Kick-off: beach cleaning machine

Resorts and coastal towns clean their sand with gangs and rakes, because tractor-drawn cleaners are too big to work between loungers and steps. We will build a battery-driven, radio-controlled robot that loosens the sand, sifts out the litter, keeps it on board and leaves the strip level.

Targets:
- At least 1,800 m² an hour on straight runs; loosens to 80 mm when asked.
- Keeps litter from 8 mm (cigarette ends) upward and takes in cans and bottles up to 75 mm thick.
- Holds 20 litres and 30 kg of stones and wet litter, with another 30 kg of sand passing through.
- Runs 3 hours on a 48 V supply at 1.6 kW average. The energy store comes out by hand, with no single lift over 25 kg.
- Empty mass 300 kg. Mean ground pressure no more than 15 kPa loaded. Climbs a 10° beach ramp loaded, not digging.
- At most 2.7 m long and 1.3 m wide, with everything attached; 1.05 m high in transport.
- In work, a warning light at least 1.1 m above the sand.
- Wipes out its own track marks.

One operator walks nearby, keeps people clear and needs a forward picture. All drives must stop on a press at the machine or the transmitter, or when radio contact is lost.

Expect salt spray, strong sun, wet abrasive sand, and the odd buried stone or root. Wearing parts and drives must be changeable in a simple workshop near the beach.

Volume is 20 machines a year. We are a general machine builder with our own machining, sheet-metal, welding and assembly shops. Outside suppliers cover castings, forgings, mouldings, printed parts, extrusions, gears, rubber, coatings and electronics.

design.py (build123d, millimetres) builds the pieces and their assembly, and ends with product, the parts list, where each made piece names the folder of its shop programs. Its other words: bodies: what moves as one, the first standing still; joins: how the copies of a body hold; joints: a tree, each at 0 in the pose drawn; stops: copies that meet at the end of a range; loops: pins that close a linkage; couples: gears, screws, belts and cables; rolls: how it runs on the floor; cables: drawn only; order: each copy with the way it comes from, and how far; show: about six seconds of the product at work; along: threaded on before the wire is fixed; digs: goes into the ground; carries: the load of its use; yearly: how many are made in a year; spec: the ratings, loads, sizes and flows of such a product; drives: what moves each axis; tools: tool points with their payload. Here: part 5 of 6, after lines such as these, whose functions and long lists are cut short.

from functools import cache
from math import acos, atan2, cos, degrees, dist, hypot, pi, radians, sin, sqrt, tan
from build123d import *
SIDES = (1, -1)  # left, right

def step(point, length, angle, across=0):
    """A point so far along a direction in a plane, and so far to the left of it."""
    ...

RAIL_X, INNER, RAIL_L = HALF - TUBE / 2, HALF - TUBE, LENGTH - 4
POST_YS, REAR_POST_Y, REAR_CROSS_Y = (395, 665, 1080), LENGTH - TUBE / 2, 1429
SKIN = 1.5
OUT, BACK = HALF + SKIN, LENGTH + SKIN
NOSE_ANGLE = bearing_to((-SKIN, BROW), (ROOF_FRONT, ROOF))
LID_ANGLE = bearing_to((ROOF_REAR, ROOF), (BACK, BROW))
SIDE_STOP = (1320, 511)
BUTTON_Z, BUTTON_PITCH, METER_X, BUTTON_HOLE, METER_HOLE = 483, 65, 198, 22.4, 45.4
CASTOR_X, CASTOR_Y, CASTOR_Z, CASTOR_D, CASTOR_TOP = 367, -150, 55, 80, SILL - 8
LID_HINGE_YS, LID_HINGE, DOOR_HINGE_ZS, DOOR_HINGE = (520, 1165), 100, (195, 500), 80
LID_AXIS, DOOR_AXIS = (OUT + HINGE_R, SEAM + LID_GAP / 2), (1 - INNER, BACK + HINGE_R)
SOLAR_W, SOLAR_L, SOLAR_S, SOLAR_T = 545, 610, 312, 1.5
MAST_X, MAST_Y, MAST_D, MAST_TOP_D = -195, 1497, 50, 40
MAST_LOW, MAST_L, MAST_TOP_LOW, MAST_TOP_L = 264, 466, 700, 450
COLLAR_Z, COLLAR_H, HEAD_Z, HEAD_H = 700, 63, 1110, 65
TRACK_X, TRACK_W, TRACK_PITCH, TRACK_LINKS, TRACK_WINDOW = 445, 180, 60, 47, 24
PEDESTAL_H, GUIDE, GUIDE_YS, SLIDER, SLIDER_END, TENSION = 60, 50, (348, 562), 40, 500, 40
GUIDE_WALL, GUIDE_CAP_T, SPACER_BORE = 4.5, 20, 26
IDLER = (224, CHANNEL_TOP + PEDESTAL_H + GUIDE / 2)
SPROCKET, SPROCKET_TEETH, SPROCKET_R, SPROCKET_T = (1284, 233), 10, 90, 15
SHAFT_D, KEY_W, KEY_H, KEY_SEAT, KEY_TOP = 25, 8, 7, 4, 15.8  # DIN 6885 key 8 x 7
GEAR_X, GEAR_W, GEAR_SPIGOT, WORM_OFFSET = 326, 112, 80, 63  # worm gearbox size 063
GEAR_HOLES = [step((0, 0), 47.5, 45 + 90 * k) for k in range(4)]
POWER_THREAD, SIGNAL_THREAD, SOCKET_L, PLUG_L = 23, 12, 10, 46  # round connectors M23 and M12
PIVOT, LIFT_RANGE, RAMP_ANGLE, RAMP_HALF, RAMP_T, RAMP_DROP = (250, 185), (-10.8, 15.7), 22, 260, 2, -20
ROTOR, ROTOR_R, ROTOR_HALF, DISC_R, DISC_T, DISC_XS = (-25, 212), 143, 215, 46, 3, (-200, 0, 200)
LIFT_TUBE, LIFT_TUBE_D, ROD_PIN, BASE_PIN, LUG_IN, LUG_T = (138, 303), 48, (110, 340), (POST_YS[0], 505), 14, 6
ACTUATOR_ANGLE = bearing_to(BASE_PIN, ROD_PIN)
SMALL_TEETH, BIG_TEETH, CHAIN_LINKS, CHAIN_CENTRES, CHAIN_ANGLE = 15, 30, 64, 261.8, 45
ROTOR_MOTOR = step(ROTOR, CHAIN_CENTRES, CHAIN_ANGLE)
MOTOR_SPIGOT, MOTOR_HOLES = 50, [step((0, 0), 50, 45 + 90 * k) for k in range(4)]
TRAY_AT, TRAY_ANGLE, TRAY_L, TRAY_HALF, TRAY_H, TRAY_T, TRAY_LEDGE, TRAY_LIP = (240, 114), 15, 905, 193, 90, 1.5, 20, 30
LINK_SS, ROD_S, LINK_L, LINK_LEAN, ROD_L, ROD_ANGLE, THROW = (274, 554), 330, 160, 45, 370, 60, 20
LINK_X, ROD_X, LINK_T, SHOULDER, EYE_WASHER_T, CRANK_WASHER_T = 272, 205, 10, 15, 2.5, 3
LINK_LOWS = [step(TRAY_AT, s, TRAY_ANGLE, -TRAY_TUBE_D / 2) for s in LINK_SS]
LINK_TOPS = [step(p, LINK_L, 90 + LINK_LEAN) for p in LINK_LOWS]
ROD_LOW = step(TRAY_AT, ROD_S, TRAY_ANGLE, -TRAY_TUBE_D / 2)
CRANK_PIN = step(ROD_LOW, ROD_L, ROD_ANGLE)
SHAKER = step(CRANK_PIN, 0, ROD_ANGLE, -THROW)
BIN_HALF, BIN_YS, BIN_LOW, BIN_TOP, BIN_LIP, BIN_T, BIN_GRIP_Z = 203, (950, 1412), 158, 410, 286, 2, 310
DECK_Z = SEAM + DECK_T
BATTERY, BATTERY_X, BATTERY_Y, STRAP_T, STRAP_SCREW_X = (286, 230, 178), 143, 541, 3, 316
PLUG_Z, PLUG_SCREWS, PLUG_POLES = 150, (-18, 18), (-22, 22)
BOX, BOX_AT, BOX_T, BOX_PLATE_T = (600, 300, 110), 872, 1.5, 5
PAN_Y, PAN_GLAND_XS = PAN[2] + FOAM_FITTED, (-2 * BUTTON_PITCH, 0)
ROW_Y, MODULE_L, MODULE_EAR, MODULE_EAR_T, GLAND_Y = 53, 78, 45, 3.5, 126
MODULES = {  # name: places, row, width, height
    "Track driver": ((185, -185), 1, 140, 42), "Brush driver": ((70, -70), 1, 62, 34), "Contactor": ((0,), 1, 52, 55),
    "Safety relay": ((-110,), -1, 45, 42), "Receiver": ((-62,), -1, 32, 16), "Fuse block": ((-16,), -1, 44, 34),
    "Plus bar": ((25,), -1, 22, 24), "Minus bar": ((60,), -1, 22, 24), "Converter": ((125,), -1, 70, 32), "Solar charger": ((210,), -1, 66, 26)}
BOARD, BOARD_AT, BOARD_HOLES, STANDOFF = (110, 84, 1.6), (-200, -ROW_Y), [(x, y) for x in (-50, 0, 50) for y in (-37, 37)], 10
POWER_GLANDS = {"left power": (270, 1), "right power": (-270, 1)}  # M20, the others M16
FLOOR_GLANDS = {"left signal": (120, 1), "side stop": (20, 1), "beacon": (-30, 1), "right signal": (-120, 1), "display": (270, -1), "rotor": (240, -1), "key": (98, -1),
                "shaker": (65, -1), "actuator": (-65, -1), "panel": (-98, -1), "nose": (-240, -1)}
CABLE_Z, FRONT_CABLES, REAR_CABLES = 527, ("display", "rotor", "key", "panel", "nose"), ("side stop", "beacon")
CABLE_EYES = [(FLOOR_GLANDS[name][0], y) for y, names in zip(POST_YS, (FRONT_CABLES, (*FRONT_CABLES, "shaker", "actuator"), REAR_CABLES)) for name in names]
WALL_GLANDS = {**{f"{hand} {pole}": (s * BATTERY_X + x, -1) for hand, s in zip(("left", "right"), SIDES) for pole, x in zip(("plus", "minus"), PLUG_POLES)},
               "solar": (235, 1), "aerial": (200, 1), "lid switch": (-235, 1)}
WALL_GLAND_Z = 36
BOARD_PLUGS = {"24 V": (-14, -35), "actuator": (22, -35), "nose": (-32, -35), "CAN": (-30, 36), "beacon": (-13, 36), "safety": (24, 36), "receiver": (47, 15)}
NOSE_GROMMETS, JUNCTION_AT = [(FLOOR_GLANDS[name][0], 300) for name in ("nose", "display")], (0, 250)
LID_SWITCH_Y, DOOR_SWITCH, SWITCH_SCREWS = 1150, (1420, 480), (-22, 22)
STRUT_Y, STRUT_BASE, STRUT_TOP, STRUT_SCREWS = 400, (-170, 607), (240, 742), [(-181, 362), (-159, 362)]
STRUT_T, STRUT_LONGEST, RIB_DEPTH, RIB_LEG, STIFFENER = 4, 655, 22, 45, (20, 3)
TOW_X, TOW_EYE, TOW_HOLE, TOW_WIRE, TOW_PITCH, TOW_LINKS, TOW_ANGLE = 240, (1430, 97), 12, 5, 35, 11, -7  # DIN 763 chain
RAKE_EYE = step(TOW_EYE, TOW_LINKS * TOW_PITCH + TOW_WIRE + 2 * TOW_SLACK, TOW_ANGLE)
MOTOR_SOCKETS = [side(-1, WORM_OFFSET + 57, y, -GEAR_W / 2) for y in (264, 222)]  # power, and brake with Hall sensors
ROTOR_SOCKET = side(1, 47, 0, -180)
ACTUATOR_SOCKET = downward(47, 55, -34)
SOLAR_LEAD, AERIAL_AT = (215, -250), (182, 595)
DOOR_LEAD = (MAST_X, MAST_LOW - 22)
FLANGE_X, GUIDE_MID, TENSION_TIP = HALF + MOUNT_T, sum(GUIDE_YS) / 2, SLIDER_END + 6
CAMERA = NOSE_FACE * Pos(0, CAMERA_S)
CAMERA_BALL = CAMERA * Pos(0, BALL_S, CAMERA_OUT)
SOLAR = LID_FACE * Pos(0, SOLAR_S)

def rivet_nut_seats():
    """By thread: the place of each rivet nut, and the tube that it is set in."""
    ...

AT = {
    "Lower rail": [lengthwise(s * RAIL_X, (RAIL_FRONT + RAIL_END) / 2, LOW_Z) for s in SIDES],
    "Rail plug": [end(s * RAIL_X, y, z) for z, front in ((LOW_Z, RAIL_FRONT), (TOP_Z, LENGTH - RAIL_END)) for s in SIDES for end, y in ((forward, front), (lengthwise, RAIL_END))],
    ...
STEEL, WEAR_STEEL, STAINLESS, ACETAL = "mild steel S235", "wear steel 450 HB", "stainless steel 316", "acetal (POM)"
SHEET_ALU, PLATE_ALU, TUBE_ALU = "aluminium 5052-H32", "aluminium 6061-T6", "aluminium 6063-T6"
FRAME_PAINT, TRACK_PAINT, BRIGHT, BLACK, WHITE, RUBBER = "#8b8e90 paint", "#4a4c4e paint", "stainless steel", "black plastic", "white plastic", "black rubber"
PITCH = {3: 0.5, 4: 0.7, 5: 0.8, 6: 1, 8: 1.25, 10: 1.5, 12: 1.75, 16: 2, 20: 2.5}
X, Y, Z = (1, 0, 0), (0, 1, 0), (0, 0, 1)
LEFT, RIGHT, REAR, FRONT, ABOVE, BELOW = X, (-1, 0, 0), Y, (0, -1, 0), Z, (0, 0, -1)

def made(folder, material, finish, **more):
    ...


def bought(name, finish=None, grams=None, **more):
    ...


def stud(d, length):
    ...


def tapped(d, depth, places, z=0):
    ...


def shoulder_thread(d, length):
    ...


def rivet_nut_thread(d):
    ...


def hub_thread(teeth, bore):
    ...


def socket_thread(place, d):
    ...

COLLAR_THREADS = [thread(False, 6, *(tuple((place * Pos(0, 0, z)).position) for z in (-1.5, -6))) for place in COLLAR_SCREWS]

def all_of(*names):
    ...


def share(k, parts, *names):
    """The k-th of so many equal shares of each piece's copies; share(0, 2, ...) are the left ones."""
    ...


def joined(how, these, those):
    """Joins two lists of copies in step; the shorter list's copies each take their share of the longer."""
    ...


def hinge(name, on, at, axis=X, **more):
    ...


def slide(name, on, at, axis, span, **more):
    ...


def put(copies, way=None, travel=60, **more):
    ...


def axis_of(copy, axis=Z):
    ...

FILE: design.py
def fasten(*copies, travel=45, axis=Z, singly=False):
    """Steps that bring these copies in along their own axes; those that come the same way go together."""
    steps = []
    for item in copies:
        ways = {}
        for copy in all_of(item) if isinstance(item, str) and item in AT else [item] if isinstance(item, str) else item:
            ways.setdefault((axis_of(copy, axis), singly and copy), []).append(copy)
        steps += [put(some, way, travel) for (way, _), some in ways.items()]
    return steps


def one_by_one(copies, way, travel=60):
    return [put(copy, way, travel) for copy in (all_of(copies) if isinstance(copies, str) else copies)]


def group(name, *steps):
    return {"group": name, "steps": list(steps)}


def slope(angle, length=1):
    return 0, *step((0, 0), length, angle)


HANDS = list(enumerate(zip(("left", "right"), SIDES)))
WHEEL_NAMES = [f"{hand} {wheel}" for hand in ("left", "right") for wheel in (*(f"road wheel {k + 1}" for k in range(5)), "idler", "carrier roller")]
LINK_NAMES = ["left front link", "left rear link", "right front link", "right rear link"]
LATCH_NAMES = ["left front latch", "right front latch", "left rear latch", "right rear latch"]
IDLER_SHARE = (5, 12)

bodies = {
    "chassis": ["Lower rail-1"],
    **{f"{hand} track": share(k, 2, "Sprocket", "Sprocket hub", "Drive shaft", "Gearbox key", "Sprocket key", "Square bearing insert", "Square bearing screw",
                                "Gearbox sleeve", "Shaft washer", "Shaft screw") + share(k, 4, "Shaft spacer") for k, (hand, s) in HANDS},
    **{f"{hand} tensioner": share(k, 2, "Slider", "Slider cap", "Idler fork") + share(IDLER_SHARE[k], 14, "Wheel axle", "Wheel bearing inner", "Axle collar", "Axle bolt") for k, (hand, s) in HANDS},
    **{f"{hand} tension bolt": share(k, 2, "Tension bolt", "Tension nut") for k, (hand, s) in HANDS},
    **{name: share(k, 14, "Track wheel", "Wheel hub", "Wheel bearing outer") for k, name in enumerate(WHEEL_NAMES)},
    "intake": all_of("Left intake side", "Right intake side", "Ramp", "Tooth bar", "Tooth", "Tooth screw", "Lift tube", "Lift lever", "Pivot boss", "Pivot gusset", "Pivot screw",
                     "Guide vane", "Rotor chain", "Guard post", "Guard back", "Guard gasket", "Chain guard", "Guard screw", "Planetary gearmotor", "Motor screw")
    + share(0, 2, "Oval bearing housing", "Oval bearing bolt", "Oval bearing nut") + share(1, 2, "Actuator pin", "Actuator nut") + ["Power plug-3"],
    "actuator": ["Actuator-1", "Signal plug-3"], "lift": ["Actuator rod-1"],
    "rotor": all_of("Rotor shaft", "Rotor disc", "Comb bar", "Comb", "Comb strip", "Comb screw", "Comb nut", "Rotor chain wheel", "Chain wheel key")
    + share(0, 2, "Oval bearing insert", "Oval bearing screw") + ["Chain wheel screw-2"],
    "rotor motor": ["Planetary output-1", "Motor chain wheel-1", "Chain wheel screw-1"],
    "shaker": all_of("Shaker shaft", "Shaker key", "Shaker sleeve", "Clamped crank", "Crank key", "Crank screw", "Crank", "Crank dowel", "Crank pin", "Crank shim", "Crank washer", "Rod bearing inner") + share(1, 2, "Oval bearing insert", "Oval bearing screw", "Shaft spacer"),
    **{f"{hand} rod": share(k, 2, "Connecting rod", "Rod bush", "Rod bearing outer") for k, (hand, s) in HANDS},
    **{name: share(k, 4, "Sieve link", "Link bush") for k, name in enumerate(LINK_NAMES)},
    "sieve": all_of("Sieve tray", "Screen", "Screen side", "Screen screw", "Screen nut", "Screen clip", "Link tube", "Rod tube", "Tray cheek", "Tray boss", "Tray pin", "Tray washer", "Tray sleeve"),
    "bin": all_of("Bin", "Bin runner", "Hand liner", "Bin handle", "Bin screw"),
    **{f"{hand} hood wheel": share(k, 2, "Castor wheel") for k, (hand, s) in HANDS},
    "camera pan": ["Camera yoke-1"], "camera tilt": ["Camera ball-1", "Camera lens-1"],
    "lid": all_of("Lid shell", "Lid panel", "Solar frame", "Solar panel", "Solar screw", "Solar nut", "Handle", "Handle screw", "Lid knob", "Knob nut", "Aerial", "Lid hinge leaf", "Lid hinge nut",
                  "Latch keeper", "Lid rib", "Lid stiffener") + share(0, 2, "Lid hinge screw", "Switch magnet") + share(1, 2, "Strut pin", "Strut pin nut", "Skin screw", "Skin nut"),
    "gas spring": ["Gas spring-1"], "gas spring rod": ["Gas spring rod-1"],
    **{name: share(k, 4, "Latch lever") for k, name in enumerate(LATCH_NAMES)},
    "door": all_of("Door", "Door doubler", "Door hinge leaf", "Door hinge nut", "Door lock", "Lock nut", "Holder tube", "Holder strap", "Holder screw", "Holder nut", "Mast clamp", "Clamp foot screw", "Clamp screw", "Clamp nut", "Clamp insert",
                   "Lower mast", "Mast plug", "Mast collar", "Mast screw", "Mast foot screw", "Door grommet") + share(0, 2, "Door hinge screw", "Mast peg") + ["Switch magnet-2"],
    "door lock": all_of("Lock spindle", "Lock cam", "Cam screw"),
    "mast": all_of("Upper mast", "Mast guide", "Guide pin", "Mast head", "Beacon") + ["Mast peg-2"],
    "tow chains": all_of("Tow chain"),
    "rake": all_of("Drawbar", "Drawbar lug", "Rake post", "Post plug", "Post sleeve", "Skid", "Rake arm", "Rake bolt", "Rake washer", "Rake nut", "Backbar", "Rake blade"),
}

UPPER_RAILS, CROSS, POSTS = all_of("Left upper rail", "Right upper rail"), ["Cross tube-1", "Lift beam-1", *all_of("Cross tube")[1:]], all_of("Middle post")
INTAKE_SIDES, REAR_POSTS = all_of("Left intake side", "Right intake side"), all_of("Lock post", "Hinge post")
joins = [  # fixing screws that have no lock nut go in with thread locker
    # chassis and track frames: MIG, in a jig
    *(join for posts in ("Front post", "Middle post", REAR_POSTS) for rails in ("Lower rail", UPPER_RAILS) for join in joined("weld", posts, rails)),
    *(join for k in range(2) for join in joined("weld", CROSS[:5], [UPPER_RAILS[k]]) + joined("weld", CROSS[5:], share(k, 2, "Lower rail"))),
    *joined("weld", "Track mount", [POSTS[k] for k in (0, 2, 3, 5)]), *joined("weld", "Torque lug", REAR_POSTS), *joined("weld", "Shaker lug", [CROSS[2]]),
    *joined("weld", "Pivot lug", "Lower rail"), *joined("weld", "Link boss", [POSTS[k] for k in (0, 1, 3, 4)]), *joined("weld", "Actuator hanger", [CROSS[1]]),
    *(join for tube in CROSS[2:4] for join in joined("weld", "Shaft hanger", [tube])), *joined("weld", "Bin rail", [CROSS[6]]), *joined("weld", "Bin rail", [CROSS[7]]),
    *joined("weld", "Bin stop", "Bin rail"), *joined("weld", "Tow lug", [CROSS[7]]), *joined("weld", "Castor pad", "Lower rail"),

    *([eye, CROSS[1 + POST_YS.index(y)], "weld"] for eye, (_, y) in zip(all_of("Cable eye"), CABLE_EYES)),
    *(join for piece in ("Pedestal", "Carrier bracket", "Inner cheek", "Cheek block", "Track beam") for join in joined("weld", piece, "Track channel")),
    *joined("weld", "Tension guide", "Pedestal"), *joined("weld", "Guide cap", "Tension guide"), *joined("weld", "Cheek block", "Inner cheek"),
    *joined("weld", "Track beam", ["Pedestal-1", "Inner cheek-1", "Pedestal-2", "Inner cheek-2"]), *joined("weld", "Track flange", "Track beam"),
    *joined("weld", "Slider", "Idler fork"), *joined("weld", "Slider cap", "Slider"), *joined("weld", "Sprocket", "Sprocket hub"),
    *(join for d, seats in rivet_nut_seats().items() for join in joined("crimp", f"M{d} rivet nut", [tube for _, tube in seats])),
    *joined("press", "Rail plug", all_of("Lower rail") + UPPER_RAILS), *joined("press", "Pedestal plug", "Pedestal"),
    *joined("press", "Mount dowel", "Track flange"), *joined("press", "Wheel bearing inner", "Wheel axle"), *joined("press", "Wheel bearing outer", "Wheel hub"), *joined("press", "Wheel hub", "Track wheel"),
    # stainless steel and aluminium: TIG
    *(join for piece in ("Ramp", "Tooth bar", "Lift tube", "Pivot boss", "Pivot gusset") for join in joined("weld", piece, INTAKE_SIDES)),
    *joined("weld", "Pivot gusset", "Pivot boss"), *joined("weld", "Guard post", "Left intake side"), *joined("weld", "Guide vane", "Ramp"),
    *joined("weld", "Lift lever", "Lift tube"), *joined("weld", "Rotor disc", "Rotor shaft"),
    *(join for disc in all_of("Rotor disc") for join in joined("weld", "Comb bar", [disc])),
    *joined("weld", all_of("Link tube", "Rod tube", "Screen clip"), "Sieve tray"), *joined("weld", "Tray boss", 2 * all_of("Link tube", "Rod tube")), *joined("weld", "Screen side", "Screen"),
    *(join for pair in (["Sieve tray-1"], ["Link tube-1"], ["Link tube-2"], ["Tray boss-3", "Tray boss-6"]) for join in joined("weld", "Tray cheek", pair)),
    *joined("weld", "Bin runner", "Bin"), *joined("weld", "Pan stud", "Front panel"),
    *joined("weld", all_of("Left hood cheek", "Right hood cheek"), "Hood"),
    *joined("weld", "Nose panel", "Nose shell"), *joined("weld", "Nose tab", "Nose shell"),
    *joined("weld", "Lid panel", "Lid shell"), *joined("weld", all_of("Lid rib", "Lid stiffener"), "Lid shell"), *joined("weld", "Lid stiffener", "Lid rib"), *joined("weld", "Latch keeper", "Lid shell"),
    *joined("weld", "Drawbar lug", "Drawbar"), *joined("weld", "Rake post", "Drawbar"), *joined("weld", "Skid", "Rake post"), *joined("weld", "Post sleeve", "Rake post"),
    *joined("weld", "Rake arm", "Backbar"), *joined("weld", "Backbar", "Rake blade"), *joined("weld", "Battery tray", "Deck"),
    *joined("press", "Pivot bush", "Pivot lug"), *joined("press", "Link bush", "Sieve link"), *joined("press", "Rod bush", "Connecting rod"),
    *joined("press", "Rod bearing outer", "Connecting rod"), *joined("press", "Crank", "Shaker shaft"), *joined("press", "Crank dowel", "Crank"), *joined("clamp", "Clamped crank", "Shaker shaft"),
    *joined("press", "Screen nut", "Sieve tray"), *joined("press", "Post plug", "Rake post"), *joined("crimp", "Cover nut", "Electronics box"),
    *joined("press", "Clamp insert", "Mast clamp"),  # they are melted in with a hot tip
    *joined("press", "Mast collar", "Lower mast"), *joined("press", all_of("Mast guide", "Mast head", "Guide pin"), "Upper mast"),  # pegs and pins carry the pull
    *joined("press", "Mast plug", "Lower mast"), *joined("clamp", "Mast clamp", "Lower mast"), *joined("clamp", "Holder strap", "Holder tube"), *joined("clamp", "Meter clip", "Meter"), *joined("clamp", "Display clip", "Display"),
    # polyurethane sealant or foam tape
    *joined("glue", all_of("Short pane", "Long pane"), "Right wall"), *joined("glue", "Display bezel", "Nose panel"), *joined("glue", "Strap pad", "Battery strap"),
    *joined("glue", "Side seal", UPPER_RAILS), *joined("glue", "End seal", [CROSS[0], CROSS[4]]), *joined("glue", "Box gasket", "Box cover"),
    *joined("glue", "Seam seal", "Nose shell"), *joined("glue", "Pan gasket", "Front panel"), *joined("glue", "Guard gasket", "Guard back"),
    *joined("glue", "Solar panel", "Solar frame"), *joined("glue", "Solar frame", "Lid panel"), *joined("glue", "Aerial", "Lid panel"), *joined("glue", "Switch magnet", all_of("Lid shell", "Door")),
]

BALL_AT = tuple(CAMERA_BALL.position)
joints = [
    *(hinge(f"{hand} track", "chassis", (s * TRACK_X, *SPROCKET)) for _, (hand, s) in HANDS),
    *({"name": f"{hand} tension bolt", "type": "screw", "on": "chassis", "moves": f"{hand} tension bolt", "at": (s * TRACK_X, GUIDE_YS[1], IDLER[1]), "axis": Y, "pitch": PITCH[16],
       "range": [0, 360 * (GUIDE_YS[1] + GUIDE_CAP_T + 1 - TENSION_TIP) / PITCH[16]], "comes_out": True} for _, (hand, s) in HANDS),
    # the track's pull holds the greased slider against its bolt; the lock nut, which is run up by itself, turns with the bolt here
    *(slide(f"{hand} tensioner", "chassis", (s * TRACK_X, GUIDE_MID, IDLER[1]), Y, [0, TENSION], after={f"{hand} tension bolt": 360 * (TENSION + 2) / PITCH[16]}) for _, (hand, s) in HANDS),
    *(hinge(name, name.replace("idler", "tensioner") if "idler" in name else "chassis", tuple(place.position)) for name, place in zip(WHEEL_NAMES, AT["Track wheel"])),
    hinge("intake", "chassis", (0, *PIVOT), range=LIFT_RANGE),
    hinge("actuator", "chassis", (0, *BASE_PIN)),
    slide("lift", "actuator", (0, *ROD_PIN), slope(ACTUATOR_ANGLE), [-39, 54]),
    hinge("rotor", "intake", (0, *ROTOR)), hinge("rotor motor", "intake", (RAMP_HALF, *ROTOR_MOTOR)),
    hinge("shaker", "chassis", (0, *SHAKER)),
    *(hinge(f"{hand} rod", "shaker", (s * ROD_X, *CRANK_PIN)) for _, (hand, s) in HANDS),
    *(hinge(name, "chassis", ((1, -1)[k // 2] * LINK_X, *LINK_TOPS[k % 2])) for k, name in enumerate(LINK_NAMES)),
    hinge("sieve", LINK_NAMES[0], (LINK_X, *LINK_LOWS[0])),
    slide("bin", "chassis", (0, BIN_YS[1], BIN_LOW), Y, [0, 500], comes_out=True, after={"door lock": 90, "door": 100}),
    *(hinge(f"{hand} hood wheel", "chassis", (s * CASTOR_X, CASTOR_Y, CASTOR_Z)) for _, (hand, s) in HANDS),
    hinge("camera pan", "chassis", BALL_AT, slope(NOSE_ANGLE), range=[-170, 170]), hinge("camera tilt", "camera pan", BALL_AT, range=[-50, 40]),
    *(hinge(name, "chassis", tuple(place.position), (0, (1, -1)[k % 2], 0), range=[0, 150], holds_by=[f"Latch lever-{k + 1}", f"Latch base-{k + 1}"]) for k, (name, place) in enumerate(zip(LATCH_NAMES, LATCHES))),
    hinge("lid", "chassis", (LID_AXIS[0], LID_HINGE_YS[0], LID_AXIS[1]), Y, range=[0, 75], after=dict.fromkeys(LATCH_NAMES, 150), holds_by=["Gas spring rod-1", "Gas spring-1"]),
    hinge("gas spring rod", "chassis", (STRUT_BASE[0], STRUT_Y, STRUT_BASE[1]), Y),
    slide("gas spring", "gas spring rod", (STRUT_TOP[0], STRUT_Y, STRUT_TOP[1]), axis_of("Gas spring-1", RIGHT), [0, round(STRUT_LONGEST - dist(STRUT_BASE, STRUT_TOP), 1)]),  # its end stops the lid
    hinge("door", "chassis", (*DOOR_AXIS, DOOR_HINGE_ZS[0]), Z, range=[0, 100], after={"door lock": 90}, holds_by="hand"),
    hinge("door lock", "door", tuple(LOCK.position), Y, range=[0, 90], holds_by=["Lock spindle-1", "Door lock-1"]),
    slide("mast", "door", (MAST_X, MAST_Y, COLLAR_Z), Z, [COLLAR_Z + COLLAR_H - HEAD_Z, 0], holds_by=["Mast screw-1", "Upper mast-1"]),
    hinge("tow chains", "chassis", (0, *TOW_EYE), slack=True), hinge("rake", "tow chains", (0, *RAKE_EYE), slack=True),  # the chains bend at every link, sideways too
]
loops = [
    {"between": ["lift", "intake"], "at": (0, *ROD_PIN), "axis": X},
    *({"between": [name, "sieve"], "at": ((1, -1)[k // 2] * LINK_X, *LINK_LOWS[k % 2]), "axis": X} for k, name in enumerate(LINK_NAMES) if k),
    *({"between": [f"{hand} rod", "sieve"], "at": (s * ROD_X, *ROD_LOW), "axis": X} for _, (hand, s) in HANDS),
    {"between": ["gas spring", "lid"], "at": (STRUT_TOP[0], STRUT_Y, STRUT_TOP[1]), "axis": Y},
]
couples = [
    *({"follows": name, "drive": f"{name.split()[0]} track", "between": [f"Track wheel-{k + 1}", f"Sprocket-{k // 7 + 1}"], "belt": f"Rubber track-{k // 7 + 1}"} for k, name in enumerate(WHEEL_NAMES)),
    {"follows": "rotor motor", "drive": "rotor", "between": ["Motor chain wheel-1", "Rotor chain wheel-1"], "belt": "Rotor chain-1"},
]
drives = [
    # 3.2 N m x 30 x 0.74; 85 rpm gives 3.1 km/h
    *({"joint": f"{hand} track", "by": [f"Track gearmotor-{k + 1}", f"Gearbox sleeve-{k + 1}"], "rated": 70, "peak": 150, "speed": 510, "brake": True} for k, (hand, s) in HANDS),
    {"joint": "lift", "by": ["Actuator-1", "Actuator rod-1"], "rated": 2500, "peak": 3000, "speed": 12, "brake": True},
    # 1.9 N m x 6 x 0.88, and twice that behind the rotor's chain
    {"joint": "rotor", "by": ["Planetary gearmotor-1", "Planetary output-1"], "rated": 20, "peak": 40, "speed": 1500},
    # 1.27 N m x 7.5 x 0.85
    {"joint": "shaker", "by": ["Shaker gearmotor-1", "Shaker sleeve-1"], "rated": 8, "peak": 16, "speed": 2400},
    {"joint": "camera pan", "by": ["Camera base-1", "Camera yoke-1"], "rated": 0.1, "peak": 0.2, "speed": 40},
    {"joint": "camera tilt", "by": ["Camera yoke-1", "Camera ball-1"], "rated": 0.1, "peak": 0.2, "speed": 40},
]


def wheel_steps(k):
    inner, outer = share(k, 14, "Wheel bearing inner"), share(k, 14, "Wheel bearing outer")
    return group(WHEEL_NAMES[k], put(f"Track wheel-{k + 1}"), put(f"Wheel hub-{k + 1}", LEFT, 100), put(f"Wheel axle-{k + 1}", LEFT, 110), put([inner[0], outer[0]], LEFT, 40), put([inner[1], outer[1]], RIGHT, 40),
                 *fasten(share(k, 14, "Axle collar")))


def track_steps(k, hand, s):
    def own(*names):
        return share(k, 2, *names)
    out, back = (s, 0, 0), (-s, 0, 0)
    wheels = [f"@{name}" for name in WHEEL_NAMES[7 * k:7 * k + 7]]
    bolts, housings, inserts = own("Axle bolt"), own("Square bearing housing"), own("Square bearing insert")
    return [
        *(wheel_steps(7 * k + n) for n in range(7)),
        group(f"{hand} fork", put(own("Slider")), put(own("Slider cap"), REAR), put(own("Idler fork"), FRONT), put(wheels[5], FRONT, 120), *fasten(bolts[10:12])),
        group(f"{hand} tension bolt", put(own("Tension bolt")), put(own("Tension nut"), FRONT, 90)),
        group(f"{hand} sprocket", put(own("Sprocket hub")), put(own("Sprocket"), out)),
        group(f"{hand} shaft", put(own("Drive shaft")), put(own("Sprocket key"), ABOVE, 20)),
        group(f"{hand} track unit", put(own("Track channel")), put(own("Pedestal"), ABOVE), put(own("Tension guide"), ABOVE), put(own("Guide cap"), REAR),
              put(own("Carrier bracket"), ABOVE), put(own("Inner cheek"), ABOVE), put(own("Cheek block"), ABOVE, 120), put(own("Track beam"), ABOVE, 120), put(own("Track flange"), back),
              put(own("Mount dowel"), back, 30), *fasten(own("Pedestal plug"), travel=15),
              put(f"@{hand} sprocket", out, 90), put(own("Outer cheek"), out), *fasten(own("Cheek bolt")), put(own("Lifting eye"), ABOVE, 30), put(own("Eye nut"), BELOW, 120),
              put(f"@{hand} fork", FRONT, 200), put(f"@{hand} tension bolt", path=[(0, 78, 0), (0, 0, 100)]),
              *one_by_one(wheels[:5], BELOW, 120), put(wheels[6], ABOVE, 120), *fasten(bolts[:10] + bolts[12:]),
              put(f"@{hand} shaft", back, 120), put([housings[0], inserts[0]], LEFT, 240), put([housings[1], inserts[1]], RIGHT, 240),
              *fasten(own("Square bearing bolt")), *fasten(own("Square bearing screw"), travel=10, singly=True), put(share(k, 4, "Shaft spacer"), back, 170), put(own("Gearbox key"), ABOVE, 20)),
        put(f"@{hand} track unit", out, 160), put(own("Mount bolt"), path=[(-s * 90, 0, 0), (0, 0, -120)]),
        group(f"{hand} gearmotor", put(own("Track gearmotor", "Gearbox sleeve")), put(own("Torque arm"), out), *fasten(share(k, 3, "Gearbox bolt"))),
        put(f"@{hand} gearmotor", path=[(-s * 140, 0, 0), (0, 400, 0)]),  # it also comes out this way, through the door
        *fasten(share(k, 3, "Torque washer"), share(k, 3, "Torque screw"), own("Shaft washer"), own("Shaft screw")),
    ]


def bearing_steps(k, travel):
    housings, inserts = share(k, 2, "Oval bearing housing"), share(k, 2, "Oval bearing insert")
    return [put([housings[0], inserts[0]], LEFT, travel), put([housings[1], inserts[1]], RIGHT, travel), *fasten(share(k, 2, "Oval bearing screw"), travel=10)]


RAMP_UP, TRAY_UP, NOSE_OUT, LID_UP = slope(RAMP_ANGLE + 90), slope(TRAY_ANGLE + 90), slope(NOSE_ANGLE + 90), slope(LID_ANGLE + 90)
order = [
    # chassis
    put(CROSS[6]), put("Lower rail-1", LEFT), put("Lower rail-2", RIGHT), put([CROSS[5], CROSS[7]], ABOVE),
    put(all_of("Front post", "Middle post") + REAR_POSTS, ABOVE), put(UPPER_RAILS, ABOVE), put(CROSS[:5], ABOVE),
    *(put(share(k, 2, "Track mount", "Torque lug", "Pivot lug"), (s, 0, 0)) for k, (_, s) in HANDS), *fasten("Link boss"),
    put(all_of("Actuator hanger", "Shaft hanger", "Shaker lug", "Cable eye", "Castor pad"), BELOW), put("Bin rail", ABOVE), put("Bin stop", FRONT), put("Tow lug", BELOW),
    put("Pivot bush-1", RIGHT, 30), put("Pivot bush-2", LEFT, 30), *fasten("Rail plug", "Eye grommet", "M4 rivet nut", "M5 rivet nut", "M6 rivet nut", travel=15),
    *(put(share(k, 2, "Castor fork", "Castor wheel"), BELOW) for k in range(2)), *fasten("Castor screw", travel=20, singly=True), *fasten("Safety switch-2", share(1, 2, "Switch screw")),
    # shaker
    group("shaker gearmotor", put(all_of("Shaker gearmotor", "Shaker sleeve")), put("Shaker arm", RIGHT), *fasten(share(2, 3, "Gearbox bolt"))),
    group("shaker shaft", put("Shaker shaft"), *fasten("Shaker key", axis=X, travel=20), put("@shaker gearmotor", LEFT, 280), *fasten(share(1, 2, "Shaft spacer"), travel=170), *bearing_steps(1, 120),
          *fasten("Crank", travel=30), *fasten("Crank dowel", travel=110),  # the pressed crank is set in line with the other's keyway and reamed with the shaft
          *fasten("Crank key", axis=RIGHT, travel=20), *fasten("Clamped crank", travel=30), *fasten("Crank screw")),
    put("@shaker shaft", path=[(0, 0, -120), (0, -1150, 0)]), *fasten(share(1, 2, "Oval bearing bolt"), travel=40, singly=True), *fasten(share(1, 2, "Oval bearing nut"), travel=20, singly=True),
    *fasten("Torque washer-3", "Torque screw-3"),
    # track units
    *(item for k, (hand, s) in HANDS for item in track_steps(k, hand, s)),
    # sieve
    *(group(name, put(f"Sieve link-{k + 1}"), *(put([f"Link bush-{2 * k + n}", sleeve], LEFT, 25) for n, sleeve in ((1, f"Tray sleeve-{k + 1 + k // 2}"), (2, f"Link sleeve-{k + 1}"))))
      for k, name in enumerate(LINK_NAMES)),
    *(group(f"{hand} rod", put(f"Connecting rod-{k + 1}"), put([f"Rod bush-{k + 1}", f"Tray sleeve-{3 * k + 3}"], LEFT, 25), put(share(k, 2, "Rod bearing inner", "Rod bearing outer"), LEFT, 20))
      for k, (hand, s) in HANDS),
    group("sieve", put("Sieve tray"), put(all_of("Link tube", "Rod tube"), slope(TRAY_ANGLE - 90)), put("Tray cheek-1", LEFT, 90), put("Tray cheek-2", RIGHT, 90),
          *fasten("Tray boss"), put("Screen clip", TRAY_UP), *fasten("Screen nut"),
          *(put([f"@{name}" for name in LINK_NAMES[2 * k:2 * k + 2]], (s, 0, 0)) for k, (hand, s) in HANDS), *fasten(*([f"{name}-{n}" for n in (1, 2, 4, 5)] for name in ("Tray washer", "Tray pin")))),
    put("@sieve", path=[slope(TRAY_ANGLE, -400), (0, -850, 0)]), *fasten("Link washer", "Link pin"),
    *(put(f"@{hand} rod", path=[(s * 25, 0, 0), slope(ROD_ANGLE, 560)]) for _, (hand, s) in HANDS), *fasten(["Tray washer-3", "Tray washer-6"], ["Tray pin-3", "Tray pin-6"]), put("Crank shim", ABOVE, 90), *fasten("Crank washer", "Crank pin"),
    group("screen", put("Screen"), put("Screen side-1", LEFT), put("Screen side-2", RIGHT)),
    put("@screen", slope(TRAY_ANGLE), 1300), *fasten("Screen screw"),  # it goes in and out through the door, and its three screws face the door
    # intake
    group("rotor", put("Rotor shaft"), *one_by_one(all_of("Rotor disc"), LEFT, 520), *fasten("Comb bar", axis=Y), *fasten("Comb", "Comb strip", axis=Y, travel=60),
          *fasten("Comb screw", "Comb nut"), *bearing_steps(0, 120)),
    *(group(name.lower(), put(name), *fasten(f"Chain wheel screw-{k + 1}")) for k, name in enumerate(("Motor chain wheel", "Rotor chain wheel"))),
    group("guard back", put("Guard back"), put("Guard gasket", LEFT)),
    group("lift tube", put("Lift tube"), put("Lift lever-1", LEFT, 280), put("Lift lever-2", RIGHT, 280)),
    group("intake", put("Ramp"), put("Tooth bar", slope(RAMP_ANGLE - 90)), put("Guide vane", RAMP_UP), put("Left intake side", LEFT), put("Right intake side", RIGHT), put("@lift tube", ABOVE, 100), *fasten("Pivot boss"),
          put("Pivot gusset", slope(RAMP_ANGLE - 90)), *fasten("Guard post"),
          put("Tooth", RAMP_UP), *fasten("Tooth screw"), put("@rotor", FRONT, 280), put("@guard back", LEFT), *fasten(share(0, 2, "Oval bearing bolt")), *fasten(share(0, 2, "Oval bearing nut"), travel=20),
          put(all_of("Planetary gearmotor", "Planetary output"), path=[(-35, 0, 0), (0, 0, 200)]), *fasten("Motor screw"), *fasten("Chain wheel key", axis=X, travel=20),
          put(["@motor chain wheel", "@rotor chain wheel"], LEFT, 40),
          put("Rotor chain", in_place="threaded"), put("Chain guard", LEFT), *fasten("Guard screw")),  # the chain is closed with a connecting link
    put("@intake", FRONT, 500), *(put(f"Pivot screw-{k + 1}", path=[(s * 46, 0, 0), (0, 0, 200), (s * 300, 0, 0)]) for k, (_, s) in HANDS),
    put(["Actuator-1", "Actuator rod-1"], path=[(0, -45, 0), (0, 0, 400)]), *fasten("Actuator pin", travel=60), *fasten("Actuator nut"),
    *fasten("Power plug", "Signal plug", travel=15, singly=True),
    # skin
    group("right wall", put("Right wall"), put(all_of("Short pane", "Long pane"), LEFT)),
    put("Left wall", path=[(3, 0, 0), (0, 0, 700)]), put("@right wall", path=[(-3, 0, 0), (0, 0, 700)]), *fasten("Wall screw", "Wall plug", "Stop button-2", "Button nut-6", travel=50),
    group("switch pan", put("Switch pan"), *fasten(all_of("Gland")[:2], all_of("Gland nut")[:2], travel=12)),
    group("front panel", put("Front panel"), put("Pan stud", REAR), put("Pan gasket", REAR), put(["Stop button-1", *all_of("Push button", "Key switch", "Meter")], FRONT),
          put(all_of("Button nut")[:5] + all_of("Meter clip"), REAR), put("@switch pan", REAR, 100), *fasten("Pan nut")),
    put("@front panel", FRONT, 120), *fasten("Panel screw"),
    group("hood", put("Hood"), put("Left hood cheek", LEFT), put("Right hood cheek", RIGHT), *fasten("Skin screw-1", "Skin nut-1")),
    put("@hood", path=[(0, -35, 0), (0, 0, 300)]), *fasten("Hood screw"),
    group("nose", put("Nose shell"), put("Nose panel", FRONT), put("Nose tab", BELOW), put("Seam seal", REAR, 20), put("Display", NOSE_OUT), put("Display bezel", NOSE_OUT), *fasten("Display clip", travel=30),
          put(all_of("Camera base", "Camera yoke", "Camera ball", "Camera lens"), NOSE_OUT),
          *(put(share(k, 2, "Camera screw"), path=[slope(NOSE_ANGLE + 90, 22), (-s * 60, 0, 0), slope(NOSE_ANGLE + 90, 200)]) for k, (_, s) in HANDS), *fasten("Camera nut", "Marker lamp", "Lamp screw", "Lamp nut"),
          put(all_of("Flag staff", "Flag"), ABOVE), *fasten("Flag nut")),
    group("lid", put("Lid shell"), put("Lid panel", REAR), put("Lid rib", BELOW, 200), put("Lid stiffener", RIGHT), put("Strut pin nut-2", REAR), *fasten("Latch keeper", axis=X), put("Solar frame", LID_UP), *fasten("Solar screw", "Solar nut", "Handle", "Handle screw"),
          put("Solar panel", LID_UP), *fasten("Lid knob", "Knob nut", "Aerial", "Switch magnet-1", "Skin screw-2", "Skin nut-2"), *(put(share(k, 2, "Lid hinge base", "Lid hinge leaf"), LEFT) for k in range(2)),
          *fasten(share(0, 2, "Lid hinge screw"), "Lid hinge nut")),
    # bin, door and mast
    group("bin", put("Bin"), put("Bin runner-1", LEFT), put("Bin runner-2", RIGHT), *fasten("Hand liner", "Bin handle", "Bin screw")), put("@bin", REAR, 520),
    group("upper mast", put("Upper mast"), put("Mast guide", BELOW), *fasten("Guide pin"), put("Mast collar", ABOVE, 460), put("Mast head", ABOVE), put("Beacon", ABOVE), put("Lower mast", BELOW), put("Mast plug", BELOW),
          *fasten("Mast peg", "Mast screw")),
    *(group(f"clamp {k + 1}", put(f"Mast clamp-{k + 1}"), *fasten(share(k, 2, "Clamp insert")), *fasten(f"Clamp screw-{k + 1}", f"Clamp nut-{k + 1}")) for k in range(2)),
    group("door", put("Door"), put("Door grommet", REAR, 20), put("Door doubler", FRONT), *fasten("Switch magnet-2"), put(all_of("Door lock", "Lock spindle"), REAR), put("Lock nut", FRONT),
          put("Holder tube", REAR), put("Holder strap", REAR, 90), *fasten("Holder screw", "Holder nut"), put(["@clamp 1", "@clamp 2"], REAR), *fasten("Clamp foot screw"),
          put("@upper mast", ABOVE, 280), *fasten("Mast foot screw"),
          *(put(share(k, 2, "Door hinge base", "Door hinge leaf"), REAR) for k in range(2)), *fasten(share(0, 2, "Door hinge screw"), "Door hinge nut")),
    put("@door", REAR, 100), *fasten(share(1, 2, "Door hinge screw")),
    *(put(name, path=[(0, -14, 0), (0, 0, 70), (-60, 0, 0), (0, 0, 300)]) for name in ("Lock cam", "Cam screw")),
    # deck and electrics; the cover goes on once the leads are in their glands and terminals
    group("box", put("Electronics box"), *fasten("Cover nut", all_of("Gland")[2:], all_of("Gland nut")[2:], "Power gland", "Power gland nut", travel=12), put("Mounting plate", ABOVE, 120),
          put(all_of(*MODULES, "Standoff"), ABOVE, 120), *fasten("Module screw"), put("Controller board", ABOVE, 120), *fasten("Board screw")),
    group("deck", put("Deck"), put("Battery tray", ABOVE), put("Deck grommet", ABOVE, 20), put("Junction block", ABOVE), *fasten("Junction screw", "Junction nut"),
          put("@box", ABOVE), *fasten("Plate screw", "Plate nut"), put("Heat sink", BELOW), *fasten("Sink screw"), put("Strut foot", ABOVE), *fasten("Strut screw", "Strut nut"), put("Strut pin nut-1", ABOVE)),
    put("@deck", ABOVE), *fasten("Deck screw", "Nose pin", "Nose screw", "Safety switch-1", share(0, 2, "Switch screw")),
    group("cover", put("Box cover"), put("Box gasket", BELOW)), put("@cover", ABOVE), *fasten("Cover screw"), put("Side seal", ABOVE), put("End seal", ABOVE),
    *one_by_one("Battery", ABOVE, 200), put("Battery plug", REAR, 15), *fasten("Plug screw", travel=26), group("strap", put("Battery strap"), put("Strap pad", BELOW)), put("@strap", ABOVE, 200), *fasten("Strap knob"),
    # lid and nose
    put("@lid", ABOVE, 250), *fasten(share(1, 2, "Lid hinge screw")), put(["Gas spring-1", "Gas spring rod-1"], FRONT, 120), *fasten("Strut pin"),
    *(put(share(k, 4, "Latch base", "Latch lever"), ((1, -1)[k % 2], 0, 0)) for k in range(4)), *fasten("Latch screw"),
    put("@nose", path=[(0, -22, 0), (0, 0, 200)]),  # its rear screws are then tightened from above, with the lid open
    # tracks and rake
    put("Rubber track", in_place="wound"),
    group("blade", put("Rake blade"), put("Backbar", FRONT), put("Rake arm", FRONT)),
    group("rake", put("Drawbar"), put("Drawbar lug-1", LEFT, 280), put("Drawbar lug-2", RIGHT, 280), put("Rake post-1", LEFT), put("Rake post-2", RIGHT), put("Skid", BELOW), *fasten("Post sleeve", "Post plug"),
          put("@blade", ABOVE, 120), *fasten("Rake bolt", "Rake washer", "Rake nut", travel=70)),
    put("@rake", REAR), put("Tow chain", in_place="threaded"),  # hung in by a screw link at each end, drawn as a plain link
]


# Supply rails
#   48 V, 200 A: two packs in parallel, each through its own 100 A fuse, then the contactor and the plus bar. Its fuses feed both track drivers (30 A, 60 A peak each)
#     and both brush drivers (15 A, 30 A peak each), 180 A at the most; all return through the minus bar. The packs are charged through their own sockets, in place or lifted out.
#   48 V, 10 A: the fuse block's third fuse, ahead of the contactor. It feeds the converter and the meters, and the solar charger (2 A) charges the packs through it.
#   24 V, 10 A: converter, enabled by the key switch. One output feeds the controller with the actuator, displays, camera and lamps; the other the safety relay and contactor coil.
#   5 V, 1 A and 3.3 V, 0.3 A: regulators on the controller, for the receiver, the CAN bus and the processor.
# Loads and inputs
#   Track motors: track drivers, by the power cables (4 x 4 mm2, 12 across); their brakes and Hall sensors by the signal cables. The brakes close when the drivers lose their supply.
#   Rotor and shaker motors with their Hall sensors: brush drivers, by the rotor and shaker cables (3 x 1.5 + 5 x 0.25 mm2).
#   Actuator with its end switches and potentiometer: the controller's two reversing relays (10 A), by the actuator cable.
#   Both stop buttons, the switches of lid and door, and the receiver's stop contacts (transmitter's stop button, or loss of signal): in series on the safety relay,
#     which drops the contactor, and with it all 48 V drives, and the coils of the actuator's relays.
#   Push buttons: panel cable; their first contacts go to the controller, and the second contact of the one beside the stop button resets the safety relay. Key switch and meters: key cable.
#   Displays, camera and marker lamps: nose cable and junction block. The displays read the CAN bus by the display cable; the operator steers the camera over its own WiFi.
#   Beacon: the controller, through the door and the mast.
RED, BLUE, GREY, ORANGE = "red rubber", "blue rubber", "grey rubber", "orange rubber"


def lead(d, finish, *way):
    """A cable along these corners. A body's name before a corner makes that corner a free bow, and the rest moves with that body."""
    body, corners = "chassis", []
    for item in way:
        if isinstance(item, str):
            body = item
        else:
            corners.append((body, Vector(item)))
    runs = [(b - a).normalized() for (_, a), (_, b) in zip(corners, corners[1:])]
    lengths = [(b - a).length for (_, a), (_, b) in zip(corners, corners[1:])]
    needs = [0, *(tan(radians(a.get_angle(b)) / 2) for a, b in zip(runs, runs[1:])), 0]
    through = [(corners[0][0], corners[0][1], runs[0])]
    for k, (body, corner) in enumerate(corners[1:-1], 1):
        before = corners[k - 1][0]
        if before == body:
            back = needs[k] * min(5 * d, *(lengths[n] / (needs[n] + needs[n + 1]) for n in (k - 1, k)))
        else:
            back = min(lengths[k - 1] - 5 * d * needs[k - 1], lengths[k] - 5 * d * needs[k + 1])
        through += [(before, corner - runs[k - 1] * back, runs[k - 1]), (body, corner + runs[k] * back, runs[k])]
    through.append((corners[-1][0], corners[-1][1], runs[-1]))
    through = [row for row, then in zip(through, through[1:]) if (row[1] - then[1]).length > 1] + through[-1:]
    return {"d": d, "finish": finish, "through": [[body, [round(v, 1) for v in at], [round(v, 3) for v in run]] for body, at, run in through]}


def point(place, x=0, y=0, z=0):
    return tuple((place * Pos(x, y, z)).position)


def terminal(name, k=0, x=0, outer=False):
    """On the strip of a unit in the box that lies toward the box's middle, or on the outer one."""
    _, row, _, h = MODULES[name]
    return point(AT[name][k], x, (row if outer else -row) * (MODULE_L / 2 - 9), h)


def socket(name):
    return point(AT["Controller board"][0], *BOARD_PLUGS[name], BOARD[2])


def plug_end(name, k, beyond=0):
    return point(AT[name][k], z=PLUG_L + beyond)


def arch(a, b, z):
    return a, (*a[:2], z), (*b[:2], z), b


def out_of_floor(start, name, top, z):
    """From a terminal over to its gland, and down through the deck to that height."""
    x, row = (FLOOR_GLANDS | POWER_GLANDS)[name]
    return arch(start, (x, BOX_AT + row * GLAND_Y, z), top)


def into_wall(name, inside=40):
    x, row = WALL_GLANDS[name]
    return [(x, BOX_AT + row * (BOX[1] / 2 + reach), DECK_Z + WALL_GLAND_Z) for reach in (57, -inside)]


PANEL_BACKS = [(x, 40 - SKIN + 2 * (abs(x) < METER_X), BUTTON_Z) for x in (-METER_X, *(k * BUTTON_PITCH for k in range(-2, 3)), METER_X)]
JUNCTION = AT["Junction block"][0]
FED = [("Track driver", 0, -55, 7), ("Track driver", 1, 55, 7), ("Brush driver", 0, 16, 4), ("Brush driver", 1, 16, 4)]
CAN_LINE = [("Track driver", 1, 15), ("Brush driver", 1, -18), ("Brush driver", 0, -18), ("Track driver", 0, -15)]
cables = [
    # packs and box
    *(lead(9, finish, (WALL_GLANDS[f"{hand} {pole}"][0], BATTERY_Y + BATTERY[1] / 2 + 9, DECK_Z + 2 + PLUG_Z - 17), *into_wall(f"{hand} {pole}", -27),
           *arch(into_wall(f"{hand} {pole}", 38)[1], terminal(unit, x=s * x, outer=True), z))
      for _, (hand, s) in HANDS for pole, finish, unit, x, z in (("plus", RED, "Fuse block", 11, 686), ("minus", RUBBER, "Minus bar", 4, 675))),
    lead(10, RED, *arch(terminal("Fuse block", x=8), terminal("Contactor", x=-18, outer=True), 683)), lead(10, RED, *arch(terminal("Contactor", x=14, outer=True), terminal("Plus bar"), 683)),
    *(lead(d, finish, *arch(terminal(bar, outer=d < 7), terminal(name, k, x + (d + 2) * (pole - 0.5)), 660 + 8 * pole + 6 * (d < 7)))
      for name, k, x, d in FED for pole, (bar, finish) in enumerate((("Plus bar", RED), ("Minus bar", RUBBER)))),
    *(lead(4, finish, *arch(terminal(source, x=-6), terminal(name, x=x), z)) for name in ("Converter", "Solar charger") for source, finish, x, z in (("Fuse block", RED, -22, 650), ("Minus bar", RUBBER, -12, 643))),
    lead(5, RED, *arch(terminal("Converter", x=10, outer=True), socket("24 V"), 664)), lead(4, RED, *arch(terminal("Converter", x=22, outer=True), terminal("Safety relay", x=14, outer=True), 656)),
    lead(4, GREY, *arch(terminal("Safety relay", x=14), terminal("Contactor", x=-18), 676)), lead(4, GREY, *arch(terminal("Safety relay", x=-14), socket("safety"), 654)),
    lead(4, GREY, *arch(terminal("Receiver", x=6, outer=True), socket("receiver"), 646)), lead(4, GREY, *arch(terminal("Receiver", x=-6), terminal("Safety relay", x=-12, outer=True), 658)),
    lead(4, BLUE, *arch(socket("CAN"), terminal(*CAN_LINE[0]), 652)), *(lead(4, BLUE, *arch(terminal(*a), terminal(*b), 688)) for a, b in zip(CAN_LINE, CAN_LINE[1:])),
    # motors
    *(lead(12, ORANGE, *out_of_floor(terminal("Track driver", k, s * 10, True), f"{hand} power", 682, plug_end("Power plug", k)[2]), plug_end("Power plug", k)) for k, (hand, s) in HANDS),
    *(lead(6, GREY, *out_of_floor(terminal("Track driver", k, -s * 45, True), f"{hand} signal", 664, 490), plug_end("Signal plug", k, 60), plug_end("Signal plug", k)) for k, (hand, s) in HANDS),
    lead(8, ORANGE, *out_of_floor(terminal("Brush driver", 0, -24), "shaker", 664, CABLE_Z), (FLOOR_GLANDS["shaker"][0], 615, CABLE_Z), plug_end("Power plug", 3, 50), plug_end("Power plug", 3)),
    lead(8, ORANGE, *out_of_floor(terminal("Brush driver", 1, -8), "rotor", 676, CABLE_Z), (FLOOR_GLANDS["rotor"][0], 335, CABLE_Z),
         "intake", (FLOOR_GLANDS["rotor"][0], 335, 300), plug_end("Power plug", 2, 82), plug_end("Power plug", 2)),
    lead(6, RUBBER, *out_of_floor(socket("actuator"), "actuator", 640, CABLE_Z), (FLOOR_GLANDS["actuator"][0], 620, CABLE_Z), (-150, 540, 470), "actuator", plug_end("Signal plug", 2, 80), plug_end("Signal plug", 2)),
    # stop buttons and panel
    lead(5, GREY, *out_of_floor(terminal("Safety relay", x=5), "side stop", 686, CABLE_Z), (20, 1215, CABLE_Z), (200, *SIDE_STOP), (OUT - 42, *SIDE_STOP)),
    *(lead(d, GREY, *out_of_floor(start, name, z, CABLE_Z), (FLOOR_GLANDS[name][0], 250, CABLE_Z), (PANEL_BACKS[k][0], PAN_Y + 70, BUTTON_Z), PANEL_BACKS[k])
      for d, start, name, z, k in ((7, terminal("Safety relay", x=-3, outer=True), "panel", 662, 1), (5, terminal("Converter", x=-5, outer=True), "key", 650, 3))),
    lead(4, GREY, (INNER - 7, DOOR_SWITCH[0] - 8, 495), (INNER - 7, 1385, 495), (262, 1360, 495), (262, SIDE_STOP[0], SIDE_STOP[1] - 6), (OUT - 42, SIDE_STOP[0], SIDE_STOP[1] - 6)),
    *(lead(4, GREY, a, (a[0], 60, BUTTON_Z), (b[0], 60, BUTTON_Z), b) for a, b in zip(PANEL_BACKS, PANEL_BACKS[1:])),
    lead(4, GREY, (-RAIL_X, LID_SWITCH_Y - 30, DECK_Z + 9), (-RAIL_X, LID_SWITCH_Y - 48, DECK_Z + 9), *into_wall("lid switch", 30), (-235, 985, 658),
         *arch((-235, 868, 658), terminal("Safety relay", x=-5), 658)[::2], terminal("Safety relay", x=-5)),
    # nose
    *(lead(6, finish, *out_of_floor(start, name, z, CABLE_Z), (*hole, CABLE_Z), *arch((*hole, 640), point(JUNCTION, x, 30, 24), 640)[1:])
      for hole, (finish, start, name, z, x) in zip(NOSE_GROMMETS, ((RUBBER, socket("nose"), "nose", 640, -6), (BLUE, terminal("Track driver", 0, 40), "display", 660, 6)))),
    *(lead(5, RUBBER, point(JUNCTION, s * 18, -30, 24), point(JUNCTION, s * 18, -30, 55), point(place, z=-68), point(place, z=-28)) for s, place in zip(SIDES, DISPLAYS)),
    lead(5, RUBBER, point(JUNCTION, 0, -30, 24), point(JUNCTION, 0, -30, 75), point(CAMERA, z=-50), point(CAMERA)),
    *(lead(4, RUBBER, point(JUNCTION, s * 18, 30, 24), point(JUNCTION, s * 18, 30, 105), point(place, z=-45), point(place)) for s, place in zip(SIDES, AT["Marker lamp"])),
    # lid, door and mast
    lead(5, RUBBER, *arch(terminal("Solar charger", x=22), (235, 985, 655), 655)[:3], *into_wall("solar", 30)[::-1], (306, 1100, 600), (310, 1000, 600), "lid", (310, 800, 600), (310, 790, 728),
         point(SOLAR, *SOLAR_LEAD, -32), point(SOLAR, *SOLAR_LEAD, SOLAR_T)),
    lead(4, RUBBER, *arch(terminal("Receiver", x=6), (170, 992, 690), 690)[:3], *into_wall("aerial", 30)[::-1], (300, 1150, 604), (318, 1240, 600), "lid", (318, 1415, 600), (AERIAL_AT[0] + 55, 1415, AERIAL_AT[1]),
         (AERIAL_AT[0] + 55, BACK, AERIAL_AT[1])),
    # inside the mast the beacon's lead is coiled, so that the mast can be pushed in
    lead(5, RUBBER, *out_of_floor(socket("beacon"), "beacon", 680, CABLE_Z), (-30, 1215, CABLE_Z), (-235, 1385, CABLE_Z), (-235, 1385, 400), "door", (-272, 1422, DOOR_LEAD[1]), (MAST_X, 1426, DOOR_LEAD[1]),
         (MAST_X, MAST_Y, DOOR_LEAD[1]), (MAST_X, MAST_Y, MAST_LOW + 40), "mast", (MAST_X + 1, MAST_Y, COLLAR_Z), (MAST_X, MAST_Y, HEAD_Z + HEAD_H - 18)),
]


def travel(mm):
    return {"roll": mm, **{f"{hand} track": 360 * mm / (SPROCKET_TEETH * TRACK_PITCH) for _, (hand, s) in HANDS}}


product = {
    "name": "Tracked beach cleaning robot",
    "yearly": 20,
    "pieces": {
        "Lower rail": made("lower_rail", STEEL, FRAME_PAINT),
        "Rail plug": bought("ribbed plug for 40 x 40 tube", BLACK, 10, material="LDPE"),
        "Left upper rail": made("left_upper_rail", STEEL, FRAME_PAINT),
        "Right upper rail": made("right_upper_rail", STEEL, FRAME_PAINT),
        "Front post": made("front_post", STEEL, FRAME_PAINT),
        "Middle post": made("middle_post", STEEL, FRAME_PAINT),
        "Lock post": made("lock_post", STEEL, FRAME_PAINT),
        "Hinge post": made("hinge_post", STEEL, FRAME_PAINT),
        "Cross tube": made("cross_tube", STEEL, FRAME_PAINT),
        "Lift beam": made("lift_beam", STEEL, FRAME_PAINT),
        "Cable eye": made("cable_eye", STEEL, FRAME_PAINT),
        "Eye grommet": bought("grommet 16 mm", RUBBER, 2, material="rubber"),
        "M4 rivet nut": bought("rivet nut M4, flush head, stainless", BRIGHT, 1, threads=[rivet_nut_thread(4)]),
        "M5 rivet nut": bought("rivet nut M5, flush head, stainless", BRIGHT, 1.3, threads=[rivet_nut_thread(5)]),
        "M6 rivet nut": bought("rivet nut M6, flush head, stainless", BRIGHT, 3, threads=[rivet_nut_thread(6)]),
        "Track mount": made("track_mount", STEEL, FRAME_PAINT),
        "Torque lug": made("torque_lug", STEEL, FRAME_PAINT),
        "Pivot lug": made("pivot_lug", STEEL, FRAME_PAINT),
        "Link boss": made("link_boss", STEEL, FRAME_PAINT),
        "Actuator hanger": made("actuator_hanger", STEEL, FRAME_PAINT),
        "Shaft hanger": made("shaft_hanger", STEEL, FRAME_PAINT),
        "Shaker lug": made("shaker_lug", STEEL, FRAME_PAINT),
        "Bin rail": made("bin_rail", STEEL, FRAME_PAINT),
        "Bin stop": made("bin_stop", STEEL, FRAME_PAINT),
        "Tow lug": made("tow_lug", STEEL, FRAME_PAINT),
        "Track channel": made("track_channel", STEEL, TRACK_PAINT),
        "Pedestal": made("pedestal", STEEL, TRACK_PAINT),
        "Pedestal plug": bought("ribbed plug for 50 x 60 tube", BLACK, 16, material="LDPE"),
        "Tension guide": made("tension_guide", STEEL, TRACK_PAINT),
        "Guide cap": made("guide_cap", STEEL, TRACK_PAINT, threads=tapped(16, -GUIDE_CAP_T, [(0, 0)])),
        "Slider": made("slider", STEEL, TRACK_PAINT),
        "Slider cap": made("slider_cap", STEEL, TRACK_PAINT),
        "Idler fork": made("idler_fork", STEEL, TRACK_PAINT),
        "Tension bolt": bought("ISO4017 M16x130", BRIGHT),
        "Tension nut": bought("ISO4032 M16", BRIGHT),
        "Carrier bracket": made("carrier_bracket", STEEL, TRACK_PAINT),
        "Track beam": made("track_beam", STEEL, TRACK_PAINT),
        "Track flange": made("track_flange", STEEL, TRACK_PAINT),
        "Mount dowel": bought("ISO2338 8x20"),
        "Mount bolt": bought("ISO4017 M12x20", BRIGHT),
        "Inner cheek": made("inner_cheek", STEEL, TRACK_PAINT),
        "Outer cheek": made("outer_cheek", STEEL, TRACK_PAINT),
        "Cheek block": made("cheek_block", STEEL, TRACK_PAINT),
        "Cheek bolt": bought("ISO4017 M8x25", BRIGHT),
        "Lifting eye": bought("eye bolt DIN 580 M10", BRIGHT, 110, threads=[stud(10, 17)]),
        "Eye nut": bought("ISO7040 M10", BRIGHT),
        "Track wheel": made("track_wheel", ACETAL, "#2b2c2e plastic"),
        "Wheel hub": made("wheel_hub", PLATE_ALU, "aluminium"),
        "Wheel axle": made("wheel_axle", STAINLESS, BRIGHT),
        "Wheel bearing inner": bought("BEARING 6204"),  # all ball bearings are stainless, with two lip seals (2RS)
        "Wheel bearing outer": bought("BEARING 6204"),
        "Axle collar": made("axle_collar", ACETAL, "#2b2c2e plastic"),
        "Axle bolt": bought("ISO4017 M10x25", BRIGHT),
        "Sprocket": made("sprocket", WEAR_STEEL, TRACK_PAINT),
        "Sprocket hub": made("sprocket_hub", STEEL, TRACK_PAINT),
        "Drive shaft": made("drive_shaft", STAINLESS, BRIGHT),
        "Gearbox key": bought("parallel key DIN 6885 A 8x7x70", "steel", 30),

        "Sprocket key": bought("parallel key DIN 6885 A 8x7x50", "steel", 21),
        "Square bearing housing": bought("flange bearing unit UCF205, sealed, with set screws", "#5e3630 paint", 620),
        "Square bearing insert": bought("flange bearing unit UCF205, sealed, with set screws", "steel", 190, threads=COLLAR_THREADS),
        "Square bearing screw": bought("ISO4026 M6x6", BRIGHT),
        "Square bearing bolt": bought("ISO4017 M10x25", BRIGHT),
        "Rubber track": bought("rubber track belt 180 x 60 x 47, steel cord", "#303236 rubber", 14000, material="rubber"),
        "Track gearmotor": bought("brushless worm gear motor 48 V 1 kW, 30:1, size 063, hollow output, with spring brake and Hall sensors, IP65", "#6f7f95 paint", 12900,
                                  threads=[*tapped(8, 16, GEAR_HOLES), *tapped(8, -16, GEAR_HOLES, -GEAR_W), *map(socket_thread, MOTOR_SOCKETS, (POWER_THREAD, SIGNAL_THREAD))]),
        "Gearbox sleeve": bought("brushless worm gear motor 48 V 1 kW, 30:1, size 063, hollow output, with spring brake and Hall sensors, IP65", "steel", 600),
        "Shaft spacer": made("shaft_spacer", STAINLESS, BRIGHT),
        "Shaft washer": bought("washer DIN 440 R 11, stainless", BRIGHT, 19),
        "Shaft screw": bought("ISO4017 M10x20", BRIGHT),
        "Torque arm": bought("torque arm with rubber bush for a size 063 worm gearbox, 150 centres", "zinc steel", 440),
        "Torque washer": bought("ISO7089 M10", BRIGHT),
        "Torque screw": bought("ISO4017 M10x30", BRIGHT),
        "Gearbox bolt": bought("ISO4017 M8x16", BRIGHT),
        "Left intake side": made("left_intake_side", STAINLESS, BRIGHT),
        "Right intake side": made("right_intake_side", STAINLESS, BRIGHT),
        "Ramp": made("ramp", STAINLESS, BRIGHT),
        "Guide vane": made("guide_vane", STAINLESS, BRIGHT),
        "Tooth bar": made("tooth_bar", STAINLESS, BRIGHT),
        "Tooth": made("tooth", WEAR_STEEL, "black paint"),
        "Tooth screw": bought("ISO7380 M8x20", BRIGHT),
        "Lift tube": made("lift_tube", STAINLESS, BRIGHT),
        "Lift lever": made("lift_lever", STAINLESS, BRIGHT),
        "Pivot boss": made("pivot_boss", STAINLESS, BRIGHT),
        "Pivot gusset": made("pivot_gusset", STAINLESS, BRIGHT),
        "Guard post": made("guard_post", STAINLESS, BRIGHT),
        "Guard back": made("guard_back", STAINLESS, BRIGHT),
        "Guard gasket": made("guard_gasket", "foam", RUBBER),
        "Chain guard": made("chain_guard", STAINLESS, BRIGHT),
        "Guard screw": bought("ISO7380 M6x12", BRIGHT),
        "Pivot bush": bought("flanged polymer plain bearing 20 x 23 x 21.5", "#d9d2b0 plastic", 4, material="acetal (POM)"),
        "Pivot screw": bought("shoulder screw ISO 7379 20 x 25, stainless", BRIGHT, threads=[shoulder_thread(20, 25)]),
        "Actuator": bought("linear actuator 24 V 3 A 2500 N, 6000 N static, 100 stroke, self-locking lead screw, end switches, potentiometer, IP66", "dark grey paint", 2600,
                           threads=[socket_thread(ACTUATOR_SOCKET, SIGNAL_THREAD)]),
        "Actuator rod": bought("linear actuator 24 V 3 A 2500 N, 6000 N static, 100 stroke, self-locking lead screw, end switches, potentiometer, IP66", "chrome", 500),
        "Actuator pin": bought("shoulder screw ISO 7379 12 x 40, stainless", BRIGHT, threads=[shoulder_thread(12, 40)]),
        "Actuator nut": bought("ISO7040 M10", BRIGHT),
        "Rotor shaft": made("rotor_shaft", STAINLESS, BRIGHT),
        "Rotor disc": made("rotor_disc", STAINLESS, BRIGHT),
        "Comb bar": made("comb_bar", STAINLESS, BRIGHT),
        "Comb": made("comb", "rubber NR", RUBBER),
        "Comb strip": made("comb_strip", STAINLESS, BRIGHT),
        "Comb screw": bought("ISO7380 M6x25", BRIGHT),
        "Comb nut": bought("ISO7040 M6", BRIGHT),
        "Oval bearing housing": bought("flange bearing unit UCFL205, thermoplastic housing, stainless insert with set screws", BLACK, 140),
        "Oval bearing insert": bought("flange bearing unit UCFL205, thermoplastic housing, stainless insert with set screws", "steel", 190, threads=COLLAR_THREADS),
        "Oval bearing screw": bought("ISO4026 M6x6", BRIGHT),
        "Oval bearing bolt": bought("ISO4017 M10x35", BRIGHT),
        "Oval bearing nut": bought("ISO7040 M10", BRIGHT),
        "Planetary gearmotor": bought("brushless gear motor 48 V 600 W, 6:1, 500 rpm, with Hall sensors, IP65", "black paint", 4500, threads=[*tapped(6, 14, MOTOR_HOLES), socket_thread(ROTOR_SOCKET, POWER_THREAD)]),
        "Planetary output": bought("brushless gear motor 48 V 600 W, 6:1, 500 rpm, with Hall sensors, IP65", "steel", 125),
        "Motor screw": bought("ISO4762 M6x16", BRIGHT),
        "Motor chain wheel": bought("sprocket 08B-1, 15 teeth, bore 20 with keyway", BRIGHT, 220, threads=[hub_thread(SMALL_TEETH, 20)]),
        "Rotor chain wheel": bought("sprocket 08B-1, 30 teeth, bore 25 with keyway", BRIGHT, 780, threads=[hub_thread(BIG_TEETH, SHAFT_D)]),
        "Chain wheel key": bought("parallel key DIN 6885 A 8x7x18", "steel", 7),
        "Chain wheel screw": bought("ISO4026 M6x10", BRIGHT),
        "Rotor chain": bought("roller chain 08B-1, stainless, 64 links", BRIGHT, 560),
        "Sieve tray": made("sieve_tray", STAINLESS, BRIGHT),
        "Screen": made("screen", STAINLESS, BRIGHT),
